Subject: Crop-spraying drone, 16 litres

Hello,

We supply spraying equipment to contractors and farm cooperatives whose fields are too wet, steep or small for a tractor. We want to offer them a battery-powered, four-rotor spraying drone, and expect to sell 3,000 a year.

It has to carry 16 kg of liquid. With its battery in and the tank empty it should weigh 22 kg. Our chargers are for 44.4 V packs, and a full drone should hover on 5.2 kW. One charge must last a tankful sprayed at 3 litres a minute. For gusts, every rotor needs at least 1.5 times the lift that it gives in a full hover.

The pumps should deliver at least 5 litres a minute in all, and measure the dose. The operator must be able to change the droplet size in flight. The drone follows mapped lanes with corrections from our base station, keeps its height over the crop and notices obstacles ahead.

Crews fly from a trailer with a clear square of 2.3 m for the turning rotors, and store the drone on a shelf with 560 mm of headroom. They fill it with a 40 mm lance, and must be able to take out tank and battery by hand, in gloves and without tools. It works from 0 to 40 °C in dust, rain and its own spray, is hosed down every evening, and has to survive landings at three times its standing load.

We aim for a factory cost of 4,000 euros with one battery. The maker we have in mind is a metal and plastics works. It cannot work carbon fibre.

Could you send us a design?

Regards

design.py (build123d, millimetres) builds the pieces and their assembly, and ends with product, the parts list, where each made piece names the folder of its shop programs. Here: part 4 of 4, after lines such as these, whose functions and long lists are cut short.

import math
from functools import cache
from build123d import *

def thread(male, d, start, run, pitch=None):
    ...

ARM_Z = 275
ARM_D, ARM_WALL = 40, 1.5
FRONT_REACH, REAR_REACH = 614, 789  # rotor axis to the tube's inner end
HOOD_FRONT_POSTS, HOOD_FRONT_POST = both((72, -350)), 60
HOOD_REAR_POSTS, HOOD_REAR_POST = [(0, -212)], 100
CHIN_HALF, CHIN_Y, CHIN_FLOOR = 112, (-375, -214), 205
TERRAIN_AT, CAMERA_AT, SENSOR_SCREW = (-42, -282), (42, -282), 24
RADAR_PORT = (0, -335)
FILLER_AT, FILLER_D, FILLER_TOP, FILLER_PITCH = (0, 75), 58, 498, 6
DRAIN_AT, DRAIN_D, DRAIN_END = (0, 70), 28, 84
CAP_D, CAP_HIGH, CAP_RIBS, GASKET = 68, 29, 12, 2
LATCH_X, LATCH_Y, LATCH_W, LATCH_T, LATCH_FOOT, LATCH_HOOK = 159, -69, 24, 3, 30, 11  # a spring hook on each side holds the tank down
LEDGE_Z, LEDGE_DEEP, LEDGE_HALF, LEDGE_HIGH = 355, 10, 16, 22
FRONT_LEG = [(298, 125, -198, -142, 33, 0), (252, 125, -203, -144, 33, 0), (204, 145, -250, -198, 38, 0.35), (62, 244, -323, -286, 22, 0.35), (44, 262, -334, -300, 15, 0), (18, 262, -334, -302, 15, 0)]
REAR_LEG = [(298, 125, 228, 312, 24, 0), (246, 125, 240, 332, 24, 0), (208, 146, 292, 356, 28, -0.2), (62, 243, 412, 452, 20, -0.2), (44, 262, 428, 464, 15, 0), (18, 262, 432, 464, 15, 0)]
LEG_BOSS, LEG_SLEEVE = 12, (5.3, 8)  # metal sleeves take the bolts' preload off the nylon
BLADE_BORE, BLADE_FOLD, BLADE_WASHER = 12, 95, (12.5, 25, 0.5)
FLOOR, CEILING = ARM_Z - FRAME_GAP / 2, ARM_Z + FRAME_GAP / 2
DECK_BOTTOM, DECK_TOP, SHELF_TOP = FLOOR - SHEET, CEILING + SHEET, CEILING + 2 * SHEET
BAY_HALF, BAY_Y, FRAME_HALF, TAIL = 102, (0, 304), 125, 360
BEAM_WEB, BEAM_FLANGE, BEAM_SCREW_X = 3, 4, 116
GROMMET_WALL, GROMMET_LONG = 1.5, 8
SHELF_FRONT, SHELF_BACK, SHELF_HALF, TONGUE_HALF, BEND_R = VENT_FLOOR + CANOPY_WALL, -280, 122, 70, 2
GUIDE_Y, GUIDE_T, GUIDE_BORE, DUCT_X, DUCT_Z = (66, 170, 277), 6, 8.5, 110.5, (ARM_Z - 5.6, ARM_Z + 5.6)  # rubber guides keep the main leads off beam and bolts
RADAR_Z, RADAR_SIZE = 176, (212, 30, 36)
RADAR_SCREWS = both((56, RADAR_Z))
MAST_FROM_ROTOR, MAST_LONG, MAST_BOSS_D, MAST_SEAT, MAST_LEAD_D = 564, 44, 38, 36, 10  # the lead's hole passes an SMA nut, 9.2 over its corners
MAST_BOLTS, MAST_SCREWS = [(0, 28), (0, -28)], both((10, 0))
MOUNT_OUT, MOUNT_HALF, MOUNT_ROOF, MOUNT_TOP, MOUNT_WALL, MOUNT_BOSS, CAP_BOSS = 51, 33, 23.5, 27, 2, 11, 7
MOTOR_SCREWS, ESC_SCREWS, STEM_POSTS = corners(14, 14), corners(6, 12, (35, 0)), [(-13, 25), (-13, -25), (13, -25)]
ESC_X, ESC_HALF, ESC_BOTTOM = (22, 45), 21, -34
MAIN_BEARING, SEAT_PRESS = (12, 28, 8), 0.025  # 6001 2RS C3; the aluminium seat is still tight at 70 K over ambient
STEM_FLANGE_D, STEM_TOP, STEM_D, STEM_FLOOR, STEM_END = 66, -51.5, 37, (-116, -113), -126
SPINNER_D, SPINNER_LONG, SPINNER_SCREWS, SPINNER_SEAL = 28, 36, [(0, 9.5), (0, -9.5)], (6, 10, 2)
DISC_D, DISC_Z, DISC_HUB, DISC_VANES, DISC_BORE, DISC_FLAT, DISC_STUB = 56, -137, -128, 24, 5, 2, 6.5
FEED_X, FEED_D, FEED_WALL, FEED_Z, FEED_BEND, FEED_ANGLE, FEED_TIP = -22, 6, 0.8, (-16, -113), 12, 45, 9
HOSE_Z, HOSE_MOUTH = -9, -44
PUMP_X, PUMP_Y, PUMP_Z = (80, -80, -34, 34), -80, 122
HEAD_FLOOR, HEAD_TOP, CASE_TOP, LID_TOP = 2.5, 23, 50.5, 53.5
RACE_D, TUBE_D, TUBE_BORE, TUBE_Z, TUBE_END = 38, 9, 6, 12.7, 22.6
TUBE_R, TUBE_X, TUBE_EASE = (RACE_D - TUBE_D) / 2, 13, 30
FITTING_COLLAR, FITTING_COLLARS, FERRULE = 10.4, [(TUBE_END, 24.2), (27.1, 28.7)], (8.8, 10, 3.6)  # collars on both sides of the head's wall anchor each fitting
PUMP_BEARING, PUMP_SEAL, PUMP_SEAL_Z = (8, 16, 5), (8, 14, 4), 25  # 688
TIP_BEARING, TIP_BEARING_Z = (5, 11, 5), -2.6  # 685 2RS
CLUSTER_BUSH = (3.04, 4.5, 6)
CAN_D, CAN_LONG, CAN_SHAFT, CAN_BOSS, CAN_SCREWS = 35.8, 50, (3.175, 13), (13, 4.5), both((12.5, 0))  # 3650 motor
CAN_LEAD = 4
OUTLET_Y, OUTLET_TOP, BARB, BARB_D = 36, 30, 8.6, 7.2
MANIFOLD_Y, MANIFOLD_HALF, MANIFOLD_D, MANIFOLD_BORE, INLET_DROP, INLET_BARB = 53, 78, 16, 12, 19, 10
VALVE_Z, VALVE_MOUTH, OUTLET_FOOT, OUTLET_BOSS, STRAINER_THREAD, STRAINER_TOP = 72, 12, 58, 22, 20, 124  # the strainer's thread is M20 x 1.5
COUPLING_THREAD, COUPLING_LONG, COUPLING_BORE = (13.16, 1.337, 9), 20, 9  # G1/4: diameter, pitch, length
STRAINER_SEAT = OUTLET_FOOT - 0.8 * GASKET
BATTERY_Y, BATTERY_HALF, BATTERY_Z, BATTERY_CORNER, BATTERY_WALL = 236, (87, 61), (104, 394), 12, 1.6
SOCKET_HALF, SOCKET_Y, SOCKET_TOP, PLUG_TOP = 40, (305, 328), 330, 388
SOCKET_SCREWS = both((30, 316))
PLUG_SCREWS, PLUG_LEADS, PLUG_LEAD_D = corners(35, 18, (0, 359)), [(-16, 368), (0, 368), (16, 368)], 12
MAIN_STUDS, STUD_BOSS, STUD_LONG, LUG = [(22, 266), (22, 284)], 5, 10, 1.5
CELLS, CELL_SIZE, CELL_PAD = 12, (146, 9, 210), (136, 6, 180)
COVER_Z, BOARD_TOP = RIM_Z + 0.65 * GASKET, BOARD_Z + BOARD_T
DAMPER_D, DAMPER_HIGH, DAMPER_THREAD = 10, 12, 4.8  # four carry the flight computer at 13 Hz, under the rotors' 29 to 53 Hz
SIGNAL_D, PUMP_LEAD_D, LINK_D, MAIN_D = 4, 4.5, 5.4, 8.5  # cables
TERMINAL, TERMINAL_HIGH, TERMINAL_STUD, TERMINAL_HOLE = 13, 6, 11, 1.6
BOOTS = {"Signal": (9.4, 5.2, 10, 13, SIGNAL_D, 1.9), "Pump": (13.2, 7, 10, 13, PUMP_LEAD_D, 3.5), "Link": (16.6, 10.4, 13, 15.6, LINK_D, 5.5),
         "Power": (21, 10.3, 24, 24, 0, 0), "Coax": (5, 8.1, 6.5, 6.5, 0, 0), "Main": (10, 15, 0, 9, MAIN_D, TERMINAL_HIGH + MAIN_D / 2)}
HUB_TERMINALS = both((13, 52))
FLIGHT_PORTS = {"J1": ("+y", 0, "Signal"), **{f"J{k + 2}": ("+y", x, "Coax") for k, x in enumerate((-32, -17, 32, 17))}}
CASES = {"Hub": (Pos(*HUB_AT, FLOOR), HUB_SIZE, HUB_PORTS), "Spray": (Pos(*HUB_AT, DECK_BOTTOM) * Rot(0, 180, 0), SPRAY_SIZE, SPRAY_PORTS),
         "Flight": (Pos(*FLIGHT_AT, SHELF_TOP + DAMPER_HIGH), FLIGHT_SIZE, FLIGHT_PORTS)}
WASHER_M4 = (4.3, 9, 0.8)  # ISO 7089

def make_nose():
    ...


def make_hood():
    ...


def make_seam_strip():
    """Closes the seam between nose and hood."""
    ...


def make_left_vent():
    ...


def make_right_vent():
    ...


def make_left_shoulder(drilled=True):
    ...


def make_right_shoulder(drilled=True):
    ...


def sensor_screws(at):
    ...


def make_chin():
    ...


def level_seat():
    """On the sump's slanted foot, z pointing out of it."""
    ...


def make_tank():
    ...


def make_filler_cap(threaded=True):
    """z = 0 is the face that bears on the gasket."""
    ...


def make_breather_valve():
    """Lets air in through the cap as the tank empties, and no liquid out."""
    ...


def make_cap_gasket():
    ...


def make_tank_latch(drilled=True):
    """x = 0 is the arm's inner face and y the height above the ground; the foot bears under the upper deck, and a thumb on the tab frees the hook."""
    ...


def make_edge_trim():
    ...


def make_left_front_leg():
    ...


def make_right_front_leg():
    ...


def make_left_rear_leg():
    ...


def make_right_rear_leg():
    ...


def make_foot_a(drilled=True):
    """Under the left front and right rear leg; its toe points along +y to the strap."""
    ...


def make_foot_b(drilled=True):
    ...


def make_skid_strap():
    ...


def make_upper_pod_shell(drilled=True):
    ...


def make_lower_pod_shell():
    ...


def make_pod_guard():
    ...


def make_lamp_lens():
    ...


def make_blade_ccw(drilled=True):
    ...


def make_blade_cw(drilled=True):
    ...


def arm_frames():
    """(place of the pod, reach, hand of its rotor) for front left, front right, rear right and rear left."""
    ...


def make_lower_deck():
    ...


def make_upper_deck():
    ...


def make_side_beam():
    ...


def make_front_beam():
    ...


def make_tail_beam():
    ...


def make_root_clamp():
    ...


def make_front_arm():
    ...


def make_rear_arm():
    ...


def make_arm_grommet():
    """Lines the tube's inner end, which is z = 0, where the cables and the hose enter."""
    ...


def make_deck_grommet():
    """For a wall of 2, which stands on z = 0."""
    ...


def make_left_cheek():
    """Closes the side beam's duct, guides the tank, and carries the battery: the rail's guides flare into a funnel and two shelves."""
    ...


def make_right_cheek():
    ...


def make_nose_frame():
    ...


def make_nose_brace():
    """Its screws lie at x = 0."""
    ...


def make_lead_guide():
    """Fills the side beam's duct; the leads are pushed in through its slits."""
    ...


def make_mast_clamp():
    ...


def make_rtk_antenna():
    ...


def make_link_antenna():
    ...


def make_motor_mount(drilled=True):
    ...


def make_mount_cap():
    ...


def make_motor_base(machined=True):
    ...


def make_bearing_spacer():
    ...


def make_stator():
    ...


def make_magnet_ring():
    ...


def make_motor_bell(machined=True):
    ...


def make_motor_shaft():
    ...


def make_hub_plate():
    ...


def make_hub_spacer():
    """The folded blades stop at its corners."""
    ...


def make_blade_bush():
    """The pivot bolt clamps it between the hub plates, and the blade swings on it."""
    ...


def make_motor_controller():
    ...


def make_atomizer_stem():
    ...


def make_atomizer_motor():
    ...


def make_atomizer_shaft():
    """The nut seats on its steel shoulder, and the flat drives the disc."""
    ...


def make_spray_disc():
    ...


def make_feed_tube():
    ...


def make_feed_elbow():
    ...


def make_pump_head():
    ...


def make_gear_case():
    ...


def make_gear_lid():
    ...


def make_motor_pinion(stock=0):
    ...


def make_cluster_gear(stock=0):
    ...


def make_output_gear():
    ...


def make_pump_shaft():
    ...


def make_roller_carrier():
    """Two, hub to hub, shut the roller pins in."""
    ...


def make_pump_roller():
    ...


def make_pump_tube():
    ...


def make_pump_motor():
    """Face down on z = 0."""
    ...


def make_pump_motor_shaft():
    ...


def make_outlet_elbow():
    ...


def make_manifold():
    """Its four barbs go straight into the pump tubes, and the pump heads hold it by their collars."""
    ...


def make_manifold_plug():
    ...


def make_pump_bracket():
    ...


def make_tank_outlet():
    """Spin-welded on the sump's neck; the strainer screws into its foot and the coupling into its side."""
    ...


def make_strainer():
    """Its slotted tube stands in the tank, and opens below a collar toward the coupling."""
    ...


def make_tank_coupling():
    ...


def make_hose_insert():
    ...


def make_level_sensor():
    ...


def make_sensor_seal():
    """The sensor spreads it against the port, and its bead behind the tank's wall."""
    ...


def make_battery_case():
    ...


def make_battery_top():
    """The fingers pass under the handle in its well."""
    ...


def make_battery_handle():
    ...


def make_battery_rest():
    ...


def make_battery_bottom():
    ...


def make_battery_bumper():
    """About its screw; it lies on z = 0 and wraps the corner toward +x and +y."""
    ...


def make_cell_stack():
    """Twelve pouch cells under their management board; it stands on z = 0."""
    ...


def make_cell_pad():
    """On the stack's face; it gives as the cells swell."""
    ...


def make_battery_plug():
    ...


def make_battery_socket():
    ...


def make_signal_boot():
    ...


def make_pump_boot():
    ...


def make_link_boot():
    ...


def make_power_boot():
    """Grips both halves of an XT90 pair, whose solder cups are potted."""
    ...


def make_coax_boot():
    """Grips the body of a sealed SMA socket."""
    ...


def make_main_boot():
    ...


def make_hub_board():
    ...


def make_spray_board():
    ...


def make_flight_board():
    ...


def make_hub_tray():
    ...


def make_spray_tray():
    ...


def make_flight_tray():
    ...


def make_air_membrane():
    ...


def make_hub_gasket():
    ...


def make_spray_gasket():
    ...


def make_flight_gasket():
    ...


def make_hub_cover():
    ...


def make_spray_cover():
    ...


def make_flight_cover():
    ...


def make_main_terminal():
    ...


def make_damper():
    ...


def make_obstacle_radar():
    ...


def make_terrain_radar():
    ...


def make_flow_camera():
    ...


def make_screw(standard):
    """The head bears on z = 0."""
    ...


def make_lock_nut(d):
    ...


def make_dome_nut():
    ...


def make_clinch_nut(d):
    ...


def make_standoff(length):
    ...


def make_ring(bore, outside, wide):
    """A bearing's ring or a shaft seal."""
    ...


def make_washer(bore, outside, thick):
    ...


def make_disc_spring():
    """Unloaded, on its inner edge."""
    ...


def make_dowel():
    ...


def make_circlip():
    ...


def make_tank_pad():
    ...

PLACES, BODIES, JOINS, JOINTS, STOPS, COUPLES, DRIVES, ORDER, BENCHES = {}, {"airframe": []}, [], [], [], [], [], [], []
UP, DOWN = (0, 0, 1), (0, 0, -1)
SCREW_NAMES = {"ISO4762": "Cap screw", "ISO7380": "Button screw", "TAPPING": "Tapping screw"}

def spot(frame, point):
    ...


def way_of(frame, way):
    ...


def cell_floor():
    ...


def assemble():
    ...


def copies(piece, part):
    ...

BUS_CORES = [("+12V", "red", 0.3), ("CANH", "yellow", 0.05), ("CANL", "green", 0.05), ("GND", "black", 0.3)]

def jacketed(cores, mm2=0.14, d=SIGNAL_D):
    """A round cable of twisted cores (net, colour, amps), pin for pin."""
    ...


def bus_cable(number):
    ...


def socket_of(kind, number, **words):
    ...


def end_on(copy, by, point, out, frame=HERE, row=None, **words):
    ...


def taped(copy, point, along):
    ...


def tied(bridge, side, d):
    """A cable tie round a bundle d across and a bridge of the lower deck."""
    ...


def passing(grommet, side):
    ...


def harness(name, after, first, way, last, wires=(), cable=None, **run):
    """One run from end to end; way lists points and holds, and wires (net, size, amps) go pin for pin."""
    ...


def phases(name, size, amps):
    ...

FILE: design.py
def arm_harnesses(n, pod, reach):
    s, rear = math.copysign(1, pod.position.X), reach == REAR_REACH
    controller, clamped = f"Motor controller-{n}", f"@arm {n}"
    first_hold = tied("rear power", s, 10.2) if rear else taped(f"Arm grommet-{n}", spot(pod, (4 - reach, 0, ARM_WALL + GROMMET_WALL + 5.2 - ARM_D / 2)), way_of(pod, (1, 0, 0)))

    def through(y, z, to=-60):
        return [spot(pod, (x, y, z)) for x in (12 - reach, (to - reach) / 2, to)]

    yield harness(f"Arm power {n}", clamped, socket_of("Hub", n), [first_hold, *through(-s * 3, 5)[1 - rear:]],
                  end_on(controller, "lead", (ESC_X[0], 0, 8), (-1, 0, 0), pod, (0, 1, 0), pitch=5), [("GND", "AWG12 black silicone", 32), ("VBAT", "AWG12 red silicone", 32)], cover="braid")
    side = -s if rear else s
    yield harness(f"Arm bus {n}", clamped, socket_of("Hub", n + 4), [tied("rear bus" if rear else "front bus", s, SIGNAL_D), *through(side * 13, 3)],
                  end_on(controller, "lead", (ESC_X[0], side * 11, 6), (-1, 0, 0), pod, UP, pitch=1.4), cable=bus_cable(n + 4))
    x = PUMP_X[n - 1] + s * TUBE_X
    rise = [(s * 50, -48, 215), passing("rear hose", s), (s * 94, -66, 274), (s * 124, -52, 272)] if rear else [
        passing("front hose", s), (s * 95, -68, 284), taped(f"Front beam-{n}", (s * (BAY_HALF + 3), -135, CEILING - BEAM_FLANGE - 4.1), (0, -1, 0)), (s * 90, -205, 286)]
    yield harness(f"Spray hose {n}", clamped, end_on(f"Outlet elbow-{n}", "fitting", (x, PUMP_Y + OUTLET_Y, PUMP_Z + OUTLET_TOP), UP), [*rise, *through(s * 6 * rear, -8, -90)],
                  end_on(f"Feed elbow-{n}", "fitting", (HOSE_MOUTH, 0, HOSE_Z), (-1, 0, 0), pod), cable={"kind": "black PU hose 8x6", "d": 8})
    yield harness(f"Motor phases {n}", f"@motor {n}", end_on(f"Stator-{n}", "lead", (0, 24, MOUNT_ROOF - 1), DOWN, pod, (1, 0, 0), pitch=5.4), [],
                  end_on(controller, "screw", (ESC_X[0], 14, -18), (-1, 0, 0), pod, UP, pitch=5.6), phases(f"ROTOR{n}", "AWG10", 43))
    yield harness(f"Atomizer phases {n}", f"@atomizer {n}", end_on(f"Atomizer motor-{n}", "lead", (0, -4, STEM_FLOOR[1] + SPINNER_LONG), UP, pod, (0, 1, 0), pitch=2), [],
                  end_on(controller, "M8 3", (ESC_X[0], -4, -27), (-1, 0, 0), pod, (0, 1, 0), exit=list(DOWN)), phases(f"DISC{n}", "AWG22", 1.6))
    if rear:
        for piece, up, number in (("RTK antenna", 1, 2 * n - 3), ("Link antenna", -1, 2 * n - 4)):
            x = abs(FLIGHT_PORTS[f"J{number}"][1])
            way = [spot(pod, (10 - reach, 0, 14 * up)), (s * (x + 50), -100, 284), (s * x, -205, 290), (s * x, -255, 305)]
            yield harness(f"{piece} lead {n}", "@top deck", end_on(f"{piece}-{n - 2}", "lead", (-MAST_FROM_ROTOR - MAST_LEAD_D / 2, 0, 15 * up), (-1, 0, 0), pod), way,
                          socket_of("Flight", number, by="SMA", out=[0, 1, 0]),
                          cable={"kind": "coax RG178", "d": 1.8})


def body_harnesses():
    back, cells = SOCKET_Y[1], cell_floor() + CELL_SIZE[2] + 18
    inside, web = BATTERY_Y + BATTERY_HALF[1] - 3, FRAME_HALF - BEAM_WEB
    for (x, z), (u, y), (v, w), n, net, colour, duct in zip(MAIN_STUDS, HUB_TERMINALS, PLUG_LEADS[::2], (1, 2), ("VBAT", "GND"), ("red", "black"), DUCT_Z):
        lead = [(net, f"AWG4 {colour} silicone", 117)]  # lugs to DIN 46234, for 25 mm2
        way = [(85, 338, z), (108, 305, duct), *({"by": f"Lead guide-{k}", "at": [DUCT_X, GUIDE_Y[k - 1], duct], "along": [0, -1, 0]} for k in (3, 2, 1)),
               (92, -8, duct), (45, -16, duct - 8), tied("main", math.copysign(1, u), 8.6)]
        yield harness(f"Main lead {colour}", "@chin", end_on("Battery socket-1", "ring M6", (x, back + STUD_BOSS, z), (1, 0, 0), row=(0, 1, 0)), way,
                      end_on(f"Main terminal-{n}", "ring M6", (u, y, BOARD_TOP + TERMINAL_HIGH), (0, 1, 0), CASES["Hub"][0], UP), lead)
        yield harness(f"Pack lead {colour}", "Battery plug-1", end_on("Cell stack-1", "lead", (v, BATTERY_Y, cells), UP), [], end_on("Battery plug-1", "solder", (v, inside, w), (0, -1, 0)), lead)
    yield harness("Pack bus", "Battery plug-1", end_on("Cell stack-1", "lead", (0, BATTERY_Y, cells), UP, row=(1, 0, 0), pitch=1.5), [],
                  end_on("Battery plug-1", "solder", (0, inside, PLUG_LEADS[1][1]), (0, -1, 0), row=(1, 0, 0), pitch=2), [(net, f"AWG26 {colour} silicone", amps) for net, colour, amps in BUS_CORES])
    yield harness("Battery bus", "@chin", end_on("Battery socket-1", "lead", (-22, back, ARM_Z), (0, 1, 0), row=UP, pitch=1.4),
                  [(-60, 346, ARM_Z), *(taped("Side beam-2", (SIGNAL_D / 2 - web, y, ARM_Z), (0, -1, 0)) for y in (320, 180, 56)), (-107, -10, 262), (-110, -50, 258),
                   taped("Front beam-2", (SIGNAL_D / 2 - web, -112, 262), (0, -1, 0)), (-88, -162, 258)],
                  socket_of("Hub", 10), cable=bus_cable(10))
    yield harness("Spray link", "Battery socket-1", socket_of("Hub", 9), [passing("spray link", 1)], socket_of("Spray", 1),
                  [("VSPRAY", "AWG18 red silicone", 3.9), ("GND", "AWG18 black silicone", 3.9), ("CANH", "AWG22 yellow silicone", 0.05), ("CANL", "AWG22 green silicone", 0.05)], cover="shrink")
    yield harness("Flight link", "@top deck", socket_of("Hub", 13), [(8, -268, 280), (4, -268, 304)], socket_of("Flight", 1),
                  cable=jacketed([("+12V_FLIGHT", "red", 0.5), *BUS_CORES[1:3], ("MOTOR_CANH", "white", 0.05), ("MOTOR_CANL", "blue", 0.05), ("GND", "black", 0.5)]))
    yield harness("Obstacle radar lead", "@chin", end_on("Obstacle radar-1", "M5 4", (0, SHELF_FRONT, RADAR_Z), (0, 1, 0), row=(1, 0, 0), after="@top deck"),
                  [(0, -347, 182), (*RADAR_PORT, CHIN_FLOOR), (-12, -300, 230), passing("sensors", -1)],
                  socket_of("Hub", 12), cable=bus_cable(12))
    for piece, point, number in (("Terrain radar", TERRAIN_AT, 11), ("Flow camera", CAMERA_AT, 14)):
        yield harness(f"{piece} lead", "@chin", end_on(f"{piece}-1", "lead", (*point, CHIN_FLOOR), UP, row=(1, 0, 0), pitch=1.4), [passing("sensors", math.copysign(1, point[0]))],
                      socket_of("Hub", number), cable=bus_cable(number))
    for n, x in enumerate(PUMP_X, 1):
        yield harness(f"Pump leads {n}", "@pump bank", end_on(f"Pump motor-{n}", "lead", (x, PUMP_Y - 2 * CAN_LEAD, PUMP_Z + LID_TOP + CAN_LONG + CAN_LEAD), (0, -1, 0)), [], socket_of("Spray", n + 1),
                      cable=jacketed([(f"PUMP{n}", "red", 1.7), ("GND", "black", 1.7), (f"PWM{n}", "blue", 0.01), (f"TACHO{n}", "yellow", 0.01)], 0.25, PUMP_LEAD_D))
    on_manifold = {"tie": "Manifold-1", "at": [10, PUMP_Y + MANIFOLD_Y + MANIFOLD_D / 2 + 1.7, PUMP_Z + TUBE_Z], "along": [-1, 0, 0], "after": "@pump bank"}
    yield harness("Level sensor lead", "Battery socket-1", end_on("Level sensor-1", "M8 3", (0, 0, 14), UP, level_seat().location, exit=[0, -1, 1], after="@tank"),
                  [(32, -14, 122), on_manifold, (-12, -18, 160), (-4, -22, 205), taped("Lower deck-1", (0, -55, DECK_BOTTOM - SIGNAL_D / 2), (0, -1, 0))], socket_of("Spray", 6),
                  cable=jacketed([("+3V3", "red", 0.02), ("LEVEL", "white", 0.01), ("GND", "black", 0.02)]))
    yield harness("Tank hose", "@tank", end_on("Hose insert-1", "fitting", (0, VALVE_MOUTH, VALVE_Z), (0, -1, 0)), [],
                  end_on("Manifold-1", "fitting", (0, PUMP_Y + MANIFOLD_Y, PUMP_Z + TUBE_Z - INLET_DROP), DOWN), cable={"kind": "black PVC hose 11x8", "d": 11})


def harnesses():
    return [*body_harnesses(), *(one for n, (pod, reach, _) in enumerate(arm_frames(), 1) for one in arm_harnesses(n, pod, reach))]


PLATE, CAST, COVER, GEAR_STEEL = "aluminium 6061-T6", "aluminium A380", "ASA", "alloy steel 42CrMo4"
NYLON = "PA6-GF30"
BLADE_RESIN = "PPS-GF40"
RED, BLACK, WHITE, RED_METAL, BLACK_METAL = "#d80f20 plastic", "#26272b plastic", "#f1f2f4 plastic", "#d00c1c paint", "#1f2023 paint"
ANODISED = "#1f2023 anodised aluminium"
LIFT_MOTOR = "frameless brushless outrunner motor 8822, epoxy-coated windings, 36 slots, 42 poles, 110 KV, 30 mOhm, 44 V 1750 W"
SPINNER = "sealed brushless motor 2836, 400 KV, 44 V 80 W"
COUPLING = "quick coupling with shut-off valve and thumb release, G1/4 body, insert for 8 mm hose"
LIMITER = f"knurled mould-in compression limiter for M5, aluminium sleeve {LEG_SLEEVE[0]} x {LEG_SLEEVE[1]}"
CAN_MOTOR = "sealed brushless motor 3650 with built-in driver, PWM input and Hall speed output, 24 V 40 W, 7500 rpm under load, limited to 2.5 A"


def made(names, material, finish, **words):
    return {name: {"folder": name.lower().replace(" ", "_"), "material": material, "finish": finish, **words} for name in names}


def unit(name, material, finish, grams, **words):
    return {"bought": name, "material": material, "finish": finish, "grams": grams, **words}


def fasteners():
    standards = {"Lock nut": "ISO10511", **{name: standard for standard, name in SCREW_NAMES.items()}}
    return {piece: {"bought": piece.replace(name, standard), "material": "stainless steel 304", "finish": "stainless steel"} for piece in PLACES for name, standard in standards.items() if piece.startswith(name)}


def limbs():
    """The tank's hooks, each pushed aside by a thumb."""
    return [{"name": f"tank latch {n}", "of": f"Tank latch-{n}", "box": [[-LATCH_HOOK - 1, CEILING + 2, -LATCH_W], [12, LEDGE_Z + 40, LATCH_W]], "at": [s * (LATCH_X + LATCH_T / 2), LATCH_Y, CEILING + 2],
             "axis": [0, s, 0], "range": [0, 8]} for n, s in ((1, 1), (2, -1))]


def spin(kinds):
    return {f"{kind} {n}": angle for kind, angle in kinds.items() for n in (1, 2, 3, 4)}


if __name__ == "__main__":
    assemble()
    assembly = Compound(children=[
        *copies("Lower deck", make_lower_deck()),  # Lower deck
        *copies("Upper deck", make_upper_deck()),  # Upper deck
        *copies("Side beam", make_side_beam()),  # Side beam
        *copies("Front beam", make_front_beam()),  # Front beam
        *copies("Tail beam", make_tail_beam()),  # Tail beam
        *copies("Front arm", make_front_arm()),  # Front arm
        *copies("Rear arm", make_rear_arm()),  # Rear arm
        *copies("Skid strap", make_skid_strap()),  # Skid strap
        *copies("Hub plate", make_hub_plate()),  # Hub plate
        *copies("Bearing spacer", make_bearing_spacer()),  # Bearing spacer
        *copies("Nose frame", make_nose_frame()),  # Nose frame
        *copies("Pump bracket", make_pump_bracket()),  # Pump bracket
        *copies("Root clamp", make_root_clamp()),  # Root clamp
        *copies("Hub spacer", make_hub_spacer()),  # Hub spacer
        *copies("Motor mount", make_motor_mount()),  # Motor mount
        *copies("Mount cap", make_mount_cap()),  # Mount cap
        *copies("Flight cover", make_flight_cover()),  # Flight cover
        *copies("Motor base", make_motor_base()),  # Motor base
        *copies("Motor bell", make_motor_bell()),  # Motor bell
        *copies("Left cheek", make_left_cheek()),  # Left cheek
        *copies("Right cheek", make_right_cheek()),  # Right cheek
        *copies("Left front leg", make_left_front_leg()),  # Left front leg
        *copies("Right front leg", make_right_front_leg()),  # Right front leg
        *copies("Left rear leg", make_left_rear_leg()),  # Left rear leg
        *copies("Right rear leg", make_right_rear_leg()),  # Right rear leg
        *copies("Foot A", make_foot_a()),  # Foot A
        *copies("Foot B", make_foot_b()),  # Foot B
        *copies("Mast clamp", make_mast_clamp()),  # Mast clamp
        *copies("Pod guard", make_pod_guard()),  # Pod guard
        *copies("Atomizer stem", make_atomizer_stem()),  # Atomizer stem
        *copies("Pump head", make_pump_head()),  # Pump head
        *copies("Gear case", make_gear_case()),  # Gear case
        *copies("Gear lid", make_gear_lid()),  # Gear lid
        *copies("Roller carrier", make_roller_carrier()),  # Roller carrier
        *copies("Blade CCW", make_blade_ccw()),  # Blade CCW
        *copies("Blade CW", make_blade_cw()),  # Blade CW
        *copies("Nose", make_nose()),  # Nose
        *copies("Hood", make_hood()),  # Hood
        *copies("Upper pod shell", make_upper_pod_shell()),  # Upper pod shell
        *copies("Lower pod shell", make_lower_pod_shell()),  # Lower pod shell
        *copies("Left vent", make_left_vent()),  # Left vent
        *copies("Right vent", make_right_vent()),  # Right vent
        *copies("Left shoulder", make_left_shoulder()),  # Left shoulder
        *copies("Right shoulder", make_right_shoulder()),  # Right shoulder
        *copies("Chin", make_chin()),  # Chin
        *copies("Lamp lens", make_lamp_lens()),  # Lamp lens
        *copies("Tank", make_tank()),  # Tank
        *copies("Filler cap", make_filler_cap()),  # Filler cap
        *copies("Cap gasket", make_cap_gasket()),  # Cap gasket
        *copies("Manifold", make_manifold()),  # Manifold
        *copies("Manifold plug", make_manifold_plug()),  # Manifold plug
        *copies("Motor shaft", make_motor_shaft()),  # Motor shaft
        *copies("Pump shaft", make_pump_shaft()),  # Pump shaft
        *copies("Blade bush", make_blade_bush()),  # Blade bush
        *copies("Feed tube", make_feed_tube()),  # Feed tube
        *copies("Spray disc", make_spray_disc()),  # Spray disc
        *copies("Pump roller", make_pump_roller()),  # Pump roller
        *copies("Motor pinion", make_motor_pinion()),  # Motor pinion
        *copies("Cluster gear", make_cluster_gear()),  # Cluster gear
        *copies("Output gear", make_output_gear()),  # Output gear
        *copies("Battery case", make_battery_case()),  # Battery case
        *copies("Battery top", make_battery_top()),  # Battery top
        *copies("Battery bottom", make_battery_bottom()),  # Battery bottom
        *copies("Battery bumper", make_battery_bumper()),  # Battery bumper
        *copies("Arm grommet", make_arm_grommet()),  # Arm grommet
        *copies("Hub tray", make_hub_tray()),  # Hub tray
        *copies("Hub cover", make_hub_cover()),  # Hub cover
        *copies("Spray tray", make_spray_tray()),  # Spray tray
        *copies("Spray cover", make_spray_cover()),  # Spray cover
        *copies("Flight tray", make_flight_tray()),  # Flight tray
        *copies("Hub gasket", make_hub_gasket()),  # Hub gasket
        *copies("Spray gasket", make_spray_gasket()),  # Spray gasket
        *copies("Flight gasket", make_flight_gasket()),  # Flight gasket
        *copies("Signal boot", make_signal_boot()),  # Signal boot
        *copies("Pump boot", make_pump_boot()),  # Pump boot
        *copies("Link boot", make_link_boot()),  # Link boot
        *copies("Power boot", make_power_boot()),  # Power boot
        *copies("Coax boot", make_coax_boot()),  # Coax boot
        *copies("Main boot", make_main_boot()),  # Main boot
        *copies("Lead guide", make_lead_guide()),  # Lead guide
        *copies("Tank latch", make_tank_latch()),  # Tank latch
        *copies("Nose brace", make_nose_brace()),  # Nose brace
        *copies("Battery rest", make_battery_rest()),  # Battery rest
        *copies("Battery handle", make_battery_handle()),  # Battery handle
        *copies("Hub board", make_hub_board()),  # Hub board
        *copies("Spray board", make_spray_board()),  # Spray board
        *copies("Flight board", make_flight_board()),  # Flight board
        *copies("Stator", make_stator()),  # Stator
        *copies("Magnet ring", make_magnet_ring()),  # Magnet ring
        *copies("Motor controller", make_motor_controller()),  # Motor controller
        *copies("Atomizer motor", make_atomizer_motor()),  # Atomizer motor
        *copies("Atomizer shaft", make_atomizer_shaft()),  # Atomizer shaft
        *copies("Atomizer seal", make_ring(*SPINNER_SEAL)),  # Atomizer seal
        *copies("Pump seal", make_ring(*PUMP_SEAL)),  # Pump seal
        *copies("Feed elbow", make_feed_elbow()),  # Feed elbow
        *copies("Outlet elbow", make_outlet_elbow()),  # Outlet elbow
        *copies("Pump tube", make_pump_tube()),  # Pump tube
        *copies("Pump motor", make_pump_motor()),  # Pump motor
        *copies("Pump motor shaft", make_pump_motor_shaft()),  # Pump motor shaft
        *copies("Tube ferrule", make_washer(*FERRULE)),  # Tube ferrule
        *copies("Tank outlet", make_tank_outlet()),  # Tank outlet
        *copies("Strainer", make_strainer()),  # Strainer
        *copies("Strainer seal", make_washer(STRAINER_THREAD, DRAIN_D, GASKET)),  # Strainer seal
        *copies("Tank coupling", make_tank_coupling()),  # Tank coupling
        *copies("Hose insert", make_hose_insert()),  # Hose insert
        *copies("Edge trim", make_edge_trim()),  # Edge trim
        *copies("Seam strip", make_seam_strip()),  # Seam strip
        *copies("Main terminal", make_main_terminal()),  # Main terminal
        *copies("Damper", make_damper()),  # Damper
        *copies("Level sensor", make_level_sensor()),  # Level sensor
        *copies("Sensor seal", make_sensor_seal()),  # Sensor seal
        *copies("Breather valve", make_breather_valve()),  # Breather valve
        *copies("Deck grommet", make_deck_grommet()),  # Deck grommet
        *copies("Cell pad", make_cell_pad()),  # Cell pad
        *copies("Blade washer", make_washer(*BLADE_WASHER)),  # Blade washer
        *copies("Disc spring", make_disc_spring()),  # Disc spring
        *copies("Cell stack", make_cell_stack()),  # Cell stack
        *copies("Battery plug", make_battery_plug()),  # Battery plug
        *copies("Battery socket", make_battery_socket()),  # Battery socket
        *copies("RTK antenna", make_rtk_antenna()),  # RTK antenna
        *copies("Link antenna", make_link_antenna()),  # Link antenna
        *copies("Obstacle radar", make_obstacle_radar()),  # Obstacle radar
        *copies("Terrain radar", make_terrain_radar()),  # Terrain radar
        *copies("Flow camera", make_flow_camera()),  # Flow camera
        *copies("Front leg sleeve", make_washer(*LEG_SLEEVE, FRONT_LEG[0][4])),  # Front leg sleeve
        *copies("Rear leg sleeve", make_washer(*LEG_SLEEVE, REAR_LEG[0][4])),  # Rear leg sleeve
        *copies("Air membrane", make_air_membrane()),  # Air membrane
        *copies("Stem post", make_standoff(MOUNT_ROOF - STEM_TOP)),  # Stem post
        *copies("Front hood post", make_standoff(HOOD_FRONT_POST)),  # Front hood post
        *copies("Rear hood post", make_standoff(HOOD_REAR_POST)),  # Rear hood post
        *copies("Cluster bush", make_ring(*CLUSTER_BUSH)),  # Cluster bush
        *copies("Dome nut", make_dome_nut()),  # Dome nut
        *copies("Circlip", make_circlip()),  # Circlip
        *copies("Motor bearing inner ring", make_ring(MAIN_BEARING[0], 17.1, MAIN_BEARING[2])),  # Motor bearing inner ring
        *copies("Motor bearing outer ring", make_ring(17.2, *MAIN_BEARING[1:])),  # Motor bearing outer ring
        *copies("Pump bearing inner ring", make_ring(PUMP_BEARING[0], 10.7, PUMP_BEARING[2])),  # Pump bearing inner ring
        *copies("Pump bearing outer ring", make_ring(10.8, *PUMP_BEARING[1:])),  # Pump bearing outer ring
        *copies("Tip bearing inner ring", make_ring(TIP_BEARING[0], 6.9, TIP_BEARING[2])),  # Tip bearing inner ring
        *copies("Tip bearing outer ring", make_ring(7, *TIP_BEARING[1:])),  # Tip bearing outer ring
        *copies("Dowel pin", make_dowel()),  # Dowel pin
        *copies("Tank pad", make_tank_pad()),  # Tank pad
        *copies("Clinch nut M3", make_clinch_nut(3)),  # Clinch nut M3
        *copies("Clinch nut M4", make_clinch_nut(4)),  # Clinch nut M4
        *copies("Washer M4", make_washer(*WASHER_M4)),  # Washer M4
        *copies("Clinch nut M5", make_clinch_nut(5)),  # Clinch nut M5
        *copies("Lock nut M4", make_lock_nut(4)),  # Lock nut M4
        *copies("Lock nut M6", make_lock_nut(6)),  # Lock nut M6
        *copies("Cap screw M4x12", make_screw("ISO4762 M4x12")),  # Cap screw M4x12
        *copies("Cap screw M4x16", make_screw("ISO4762 M4x16")),  # Cap screw M4x16
        *copies("Cap screw M4x35", make_screw("ISO4762 M4x35")),  # Cap screw M4x35
        *copies("Cap screw M4x60", make_screw("ISO4762 M4x60")),  # Cap screw M4x60
        *copies("Button screw M3x12", make_screw("ISO7380 M3x12")),  # Button screw M3x12
        *copies("Button screw M3x6", make_screw("ISO7380 M3x6")),  # Button screw M3x6
        *copies("Button screw M3x8", make_screw("ISO7380 M3x8")),  # Button screw M3x8
        *copies("Button screw M4x10", make_screw("ISO7380 M4x10")),  # Button screw M4x10
        *copies("Button screw M4x40", make_screw("ISO7380 M4x40")),  # Button screw M4x40
        *copies("Button screw M4x8", make_screw("ISO7380 M4x8")),  # Button screw M4x8
        *copies("Button screw M4x12", make_screw("ISO7380 M4x12")),  # Button screw M4x12
        *copies("Button screw M5x30", make_screw("ISO7380 M5x30")),  # Button screw M5x30
        *copies("Button screw M5x40", make_screw("ISO7380 M5x40")),  # Button screw M5x40
        *copies("Button screw M5x60", make_screw("ISO7380 M5x60")),  # Button screw M5x60
        *copies("Button screw M6x35", make_screw("ISO7380 M6x35")),  # Button screw M6x35
        *copies("Tapping screw 2.9x6.5", make_screw("TAPPING 2.9x6.5")),  # Tapping screw 2.9x6.5
        *copies("Tapping screw 2.9x9.5", make_screw("TAPPING 2.9x9.5")),  # Tapping screw 2.9x9.5
        *copies("Tapping screw 2.9x13", make_screw("TAPPING 2.9x13")),  # Tapping screw 2.9x13
        *copies("Tapping screw 2.9x32", make_screw("TAPPING 2.9x32")),  # Tapping screw 2.9x32
        *copies("Tapping screw 4.2x13", make_screw("TAPPING 4.2x13")),  # Tapping screw 4.2x13
        *copies("Tapping screw 4.2x16", make_screw("TAPPING 4.2x16")),  # Tapping screw 4.2x16
    ])

    product = {
        "name": "Four-rotor crop-spraying drone, 16 litres",
        "yearly": 3000,
        "pieces": {
            **made(["Lower deck", "Upper deck"], PLATE, ANODISED),
            **made(["Side beam", "Front beam", "Tail beam", "Front arm", "Rear arm", "Skid strap", "Hub plate", "Battery rest"], PLATE, ANODISED),
            **made(["Bearing spacer"], PLATE, "aluminium"),
            **made(["Nose frame", "Nose brace", "Pump bracket"], "aluminium 5052-H32", ANODISED),
            **made(["Root clamp", "Hub spacer"], CAST, BLACK_METAL),
            **made(["Motor mount", "Mount cap", "Flight cover"], CAST, "aluminium"),
            **made(["Motor base", "Motor bell"], CAST, RED_METAL),
            **made(["Left cheek", "Right cheek", "Left front leg", "Right front leg", "Left rear leg", "Right rear leg", "Foot A", "Foot B", "Mast clamp", "Pod guard", "Atomizer stem", "Pump head", "Gear case", "Gear lid", "Roller carrier", "Battery handle"], NYLON, BLACK),
            **made(["Blade CCW", "Blade CW"], BLADE_RESIN, "#3c3f46 plastic"),
            **made(["Nose", "Hood", "Upper pod shell", "Lower pod shell"], COVER, RED),
            **made(["Left vent", "Right vent", "Left shoulder", "Right shoulder", "Chin"], COVER, BLACK),
            **made(["Lamp lens"], "PC", WHITE),
            **made(["Tank"], "HDPE", WHITE),
            **made(["Filler cap"], "PP", WHITE),
            **made(["Cap gasket"], "rubber FKM", "black rubber"),
            **made(["Lead guide", *(f"{kind} boot" for kind in BOOTS)], "rubber EPDM", "black rubber"),
            **made([f"{kind} gasket" for kind in CASES], "foam", "black rubber"),
            **made(["Manifold", "Manifold plug"], "PP", BLACK),
            **made(["Motor shaft", "Pump shaft", "Blade bush"], "stainless steel 303", "stainless steel"),
            **made(["Feed tube"], "stainless steel 316", "stainless steel"),
            **made(["Spray disc", "Tank latch"], "acetal (POM)", BLACK),
            **made(["Pump roller"], "sintered bronze", "bronze"),
            **made(["Motor pinion", "Cluster gear"], GEAR_STEEL, "steel"),
            **made(["Output gear"], "sintered steel", "steel"),
            **made(["Battery case"], "aluminium 6063-T6", "aluminium"),
            **made(["Battery top", "Battery bottom"], "PC-ABS V0", "#b4b8c0 plastic"),
            **made(["Battery bumper", "Arm grommet"], "TPE", "black rubber"),
            **made(["Hub tray", "Hub cover", "Spray tray", "Spray cover", "Flight tray"], "PC-ABS V0", BLACK),
            **made(["Hub board", "Spray board", "Flight board"], "FR4", "green plastic"),
            "Stator": unit(LIFT_MOTOR, "steel", "copper", 520),
            "Magnet ring": unit(LIFT_MOTOR, "steel", "steel", 150),
            "Motor controller": unit("potted brushless motor controller 52 V 100 A with finned heat sink, isolated CAN, second channel 5 A and LED lamp", "aluminium", BLACK_METAL, 145,
                threads=[thread(False, 3, (x, y, MOUNT_ROOF), (0, 0, -6)) for x, y in ESC_SCREWS]),
            "Atomizer motor": unit(SPINNER, "aluminium", BLACK_METAL, 58,
                threads=[thread(False, 3, (x, y, STEM_FLOOR[1]), (0, 0, 6)) for x, y in SPINNER_SCREWS]),
            "Atomizer shaft": unit(SPINNER, "stainless steel", "stainless steel", 12,
                threads=[thread(True, 4, (0, 0, DISC_Z), (0, 0, -DISC_STUB))]),
            "Atomizer seal": unit("rotary shaft seal 6 x 10 x 2, FKM", "rubber FKM", "black rubber", 0.2),
            "Pump seal": unit("rotary shaft seal 8 x 14 x 4, FKM", "rubber FKM", "black rubber", 0.8),
            "Feed elbow": unit("push-in reducing elbow, 8 mm to 6 mm tube", "acetal (POM)", BLACK, 5),
            "Outlet elbow": unit("barbed pump-tube elbow 6 mm with retaining collars", "PP", WHITE, 1.3),
            "Tube ferrule": unit("stainless crimp ferrule for 9 mm hose, 3.6 long", "stainless steel 304", "stainless steel", 0.5),
            "Pump tube": unit("silicone peristaltic pump tube 6 x 9", "silicone", WHITE, 4,
                tube=TUBE_D, flexible=True),
            "Pump motor": unit(CAN_MOTOR, "steel", BLACK_METAL, 158,
                threads=[thread(False, 3, (x, y, 0), (0, 0, 3)) for x, y in CAN_SCREWS]),
            "Pump motor shaft": unit(CAN_MOTOR, "steel", "steel", 1),
            "Tank outlet": unit("spin-weld tank outlet, M20 x 1.5 strainer port and G1/4 side port", "HDPE", BLACK, 12,
                threads=[thread(False, STRAINER_THREAD, (0, 0, OUTLET_FOOT), (0, 0, 10), 1.5), thread(False, COUPLING_THREAD[0], (0, -OUTLET_BOSS, VALVE_Z), (0, COUPLING_THREAD[2] + 1, 0), COUPLING_THREAD[1])]),
            "Strainer": unit("screw-in suction strainer M20 x 1.5, 50 mesh", "PP", WHITE, 9,
                threads=[thread(True, STRAINER_THREAD, (0, 0, STRAINER_SEAT), (0, 0, OUTLET_FOOT + 9 - STRAINER_SEAT), 1.5)]),
            "Strainer seal": unit("flat sealing ring 20 x 28 x 2, FKM", "rubber FKM", "black rubber", 1.1),
            "Tank coupling": unit(COUPLING, "acetal (POM)", BLACK, 8,
                threads=[thread(True, COUPLING_THREAD[0], (0, -OUTLET_BOSS, VALVE_Z), (0, COUPLING_THREAD[2], 0), COUPLING_THREAD[1])]),
            "Hose insert": unit(COUPLING, "acetal (POM)", BLACK, 2),
            "Edge trim": unit("self-adhesive EPDM edge trim for 2 mm sheet, 160 long", "rubber EPDM", "black rubber", 7),
            "Seam strip": unit("self-adhesive EPDM foam strip 4 x 4, 750 long", "foam", "black rubber", 3),
            "Main terminal": unit("tinned brass solder-in power terminal 13 x 13, 25 pins, M6 stud, 200 A, 300 A for 10 s", "brass", "tin", 12,
                threads=[thread(True, 6, (0, 0, TERMINAL_HIGH), (0, 0, TERMINAL_STUD))]),
            "Damper": unit("silicone gel vibration damper 10 x 12, 0.25 N/mm, M3 inserts both ends", "silicone", "black rubber", 2,
                threads=[thread(False, 3, (0, 0, 0), (0, 0, DAMPER_THREAD)), thread(False, 3, (0, 0, DAMPER_HIGH), (0, 0, -DAMPER_THREAD))]),
            "Level sensor": unit("optical liquid level sensor 3.3 V, push-in, 12 mm", "PC", BLACK, 6),
            "Sensor seal": unit("top-hat tank grommet 12 x 16, FKM", "rubber FKM", "black rubber", 2),
            "Breather valve": unit("push-in duckbill valve 6 mm, FKM", "rubber FKM", "black rubber", 0.4),
            "Deck grommet": unit("EPDM cable grommet, hole 25, bore 19, wall 2", "rubber EPDM", "black rubber", 3,
                flexible=True),
            "Cell pad": unit("self-adhesive silicone foam pad 136 x 180 x 6", "foam", "black rubber", 26),
            "Blade washer": unit("PTFE-faced stainless thrust washer 12.5 x 25 x 0.5", "stainless steel 304", "stainless steel", 1.3),
            "Disc spring": unit("stainless disc spring 25 x 12.2 x 0.7, free height 1.6", "stainless spring steel 301", "stainless steel", 2.1,
                flexible=True),
            "Cell stack": unit("lithium polymer pack 12S 44.4 V 18 Ah 800 Wh with management board: protection and fuse that hold 300 A for 10 s, precharge switch, thermistor", "aluminium", "aluminium", 4400),
            "Battery plug": unit("latching blade battery plug 60 V 150 A, 300 A for 10 s, with power switch", "PA6-GF30", "#b4b8c0 plastic", 150),
            "Battery socket": unit("latching blade battery socket 60 V 150 A, 300 A for 10 s, with floating spring clip contacts and M6 studs", "PA6-GF30", BLACK, 210,
                threads=[thread(False, 4, (x, y, FLOOR), (0, 0, 8)) for x, y in SOCKET_SCREWS] + [thread(True, 6, (x, SOCKET_Y[1] + STUD_BOSS, z), (0, STUD_LONG, 0)) for x, z in MAIN_STUDS]),
            "RTK antenna": unit("helical RTK GNSS antenna with coax lead", "ASA", BLACK, 45,
                threads=[thread(False, 3, (x, y, MAST_SEAT), (0, 0, 7)) for x, y in MAST_SCREWS]),
            "Link antenna": unit("2.4 GHz dipole antenna with coax lead", "ASA", BLACK, 22,
                threads=[thread(False, 3, (x, y, MAST_SEAT), (0, 0, 7)) for x, y in MAST_SCREWS]),
            "Obstacle radar": unit("obstacle radar module 24 GHz, 12 V 3 W, CAN", "ASA", BLACK, 150,
                threads=[thread(False, 4, (x, SHELF_FRONT, z), (0, -8, 0)) for x, z in RADAR_SCREWS]),
            "Terrain radar": unit("terrain radar module 24 GHz, 12 V 1.5 W, CAN", "ASA", BLACK, 70,
                threads=[thread(False, 3, (x, y, 0), (0, 0, -7)) for x, y in sensor_screws((0, 0))]),
            "Flow camera": unit("optical flow camera module, 12 V 1 W, CAN", "ASA", BLACK, 40,
                threads=[thread(False, 3, (x, y, 0), (0, 0, -7)) for x, y in sensor_screws((0, 0))]),
            "Front leg sleeve": unit(f"{LIMITER} x {FRONT_LEG[0][4]}", "aluminium", "aluminium", 2.5),
            "Rear leg sleeve": unit(f"{LIMITER} x {REAR_LEG[0][4]}", "aluminium", "aluminium", 1.8),
            "Air membrane": unit("self-adhesive ePTFE pressure vent membrane 10 x 0.3, oleophobic, IP67, 250 ml/min at 70 mbar", "PTFE", WHITE, 0.03),
            "Stem post": unit(f"aluminium hexagon standoff M3 x {MOUNT_ROOF - STEM_TOP:g}, female both ends", "aluminium", "aluminium", 5,
                threads=[thread(False, 3, (0, 0, 0), (0, 0, 9)), thread(False, 3, (0, 0, MOUNT_ROOF - STEM_TOP), (0, 0, -9))]),
            "Front hood post": unit(f"aluminium hexagon standoff M3 x {HOOD_FRONT_POST:g}, female both ends", "aluminium", "aluminium", 4,
                threads=[thread(False, 3, (0, 0, 0), (0, 0, 9)), thread(False, 3, (0, 0, HOOD_FRONT_POST), (0, 0, -9))]),
            "Rear hood post": unit(f"aluminium hexagon standoff M3 x {HOOD_REAR_POST:g}, female both ends", "aluminium", "aluminium", 7.5,
                threads=[thread(False, 3, (0, 0, 0), (0, 0, 9)), thread(False, 3, (0, 0, HOOD_REAR_POST), (0, 0, -9))]),
            "Cluster bush": unit("PTFE-lined bronze plain bearing bush 3 x 4.5 x 6", "phosphor bronze", "bronze", 0.4),
            "Dome nut": unit("self-locking dome nut DIN 986 M4, nylon insert", "stainless steel 304", "stainless steel", 1.5,
                threads=[thread(False, 4, (0, 0, 0), (0, 0, 7.6))]),
            "Circlip": unit("stainless shaft circlip DIN 471 12 x 1, groove 11.5 x 1.1", "stainless spring steel 301", "stainless steel", 0.5),
            "Motor bearing inner ring": {"bought": "BEARING 6001"},
            "Motor bearing outer ring": {"bought": "BEARING 6001"},
            "Pump bearing inner ring": {"bought": "BEARING 688"},
            "Pump bearing outer ring": {"bought": "BEARING 688"},
            "Tip bearing inner ring": {"bought": "BEARING 685"},
            "Tip bearing outer ring": {"bought": "BEARING 685"},

            "Dowel pin": {"bought": "ISO2338 3x18"},
            "Tank pad": {"bought": "FOOT 16x4"},
            "Clinch nut M3": {"bought": "CLINCH M3"},
            "Clinch nut M4": {"bought": "CLINCH M4"},
            "Washer M4": {"bought": "ISO7089 M4"},
            "Clinch nut M5": {"bought": "CLINCH M5"},
            **fasteners(),
        },
        "bodies": BODIES,
        "joins": JOINS,  # screws in metal threads also get medium threadlocker, which is not listed
        "joints": JOINTS,
        "limbs": limbs(),
        "stops": STOPS,
        "couples": COUPLES,
        "drives": DRIVES,
        "tools": [{"on": "Tank-1", "at": [0, 20, 320], "payload_kg": 16}],
        "balances": True,
        "order": ORDER,
        # VSPRAY, 44.4 V, fused at 7 A: hub J9, spray board, two 24 V 5 A converters; each pump (J2-J5) has a 3 A fuse, PWM and a tacho line, whose pulses count the dose; level sensor on J6.
        # +12V, 2 A, fused at 0.5 A for each socket: hub J5-J8 arms, on the motors' own CAN bus; J10 battery, J11 terrain radar, J12 obstacle radar, J14 camera, on the second bus.
        # +12V_FLIGHT, 0.5 A: a converter of its own, backed by +12V through diodes; hub J13 to the flight board, with both buses. Antennas: flight J2-J5.
        # Stop: controllers and pumps halt when CAN commands cease; the battery's switch cuts all drives.
        "harnesses": harnesses(),
        "carries": [{"on": ["Tank-1"], "newtons": 160}],
        "show": [{"move": spin({"rotor": 360}), "seconds": 1.2},
                 {"move": spin({"rotor": 1080, "disc": 1080}), "seconds": 1.2, "steady": True},
                 {"move": spin({"rotor": 3600, "disc": 4680, "pump": 720}), "seconds": 3.6, "steady": True}],
        "spec": {"grams": 22000, "volts": 44.4, "watts": 5200, "size": [None, None, 500],
                 "flows": [{"of": "water", "bar": 0.04, "in": [*FILLER_AT, FILLER_TOP - 20], "out": [0, VALVE_MOUTH + 2, VALVE_Z]},
                           *({"of": "water", "bar": 0.3, "in": spot(pod, (HOSE_MOUTH + 2, 0, HOSE_Z)), "out": spot(pod, (FEED_X, 0, FEED_Z[1])), "bore": 4} for pod, _, _ in arm_frames())]},
    }
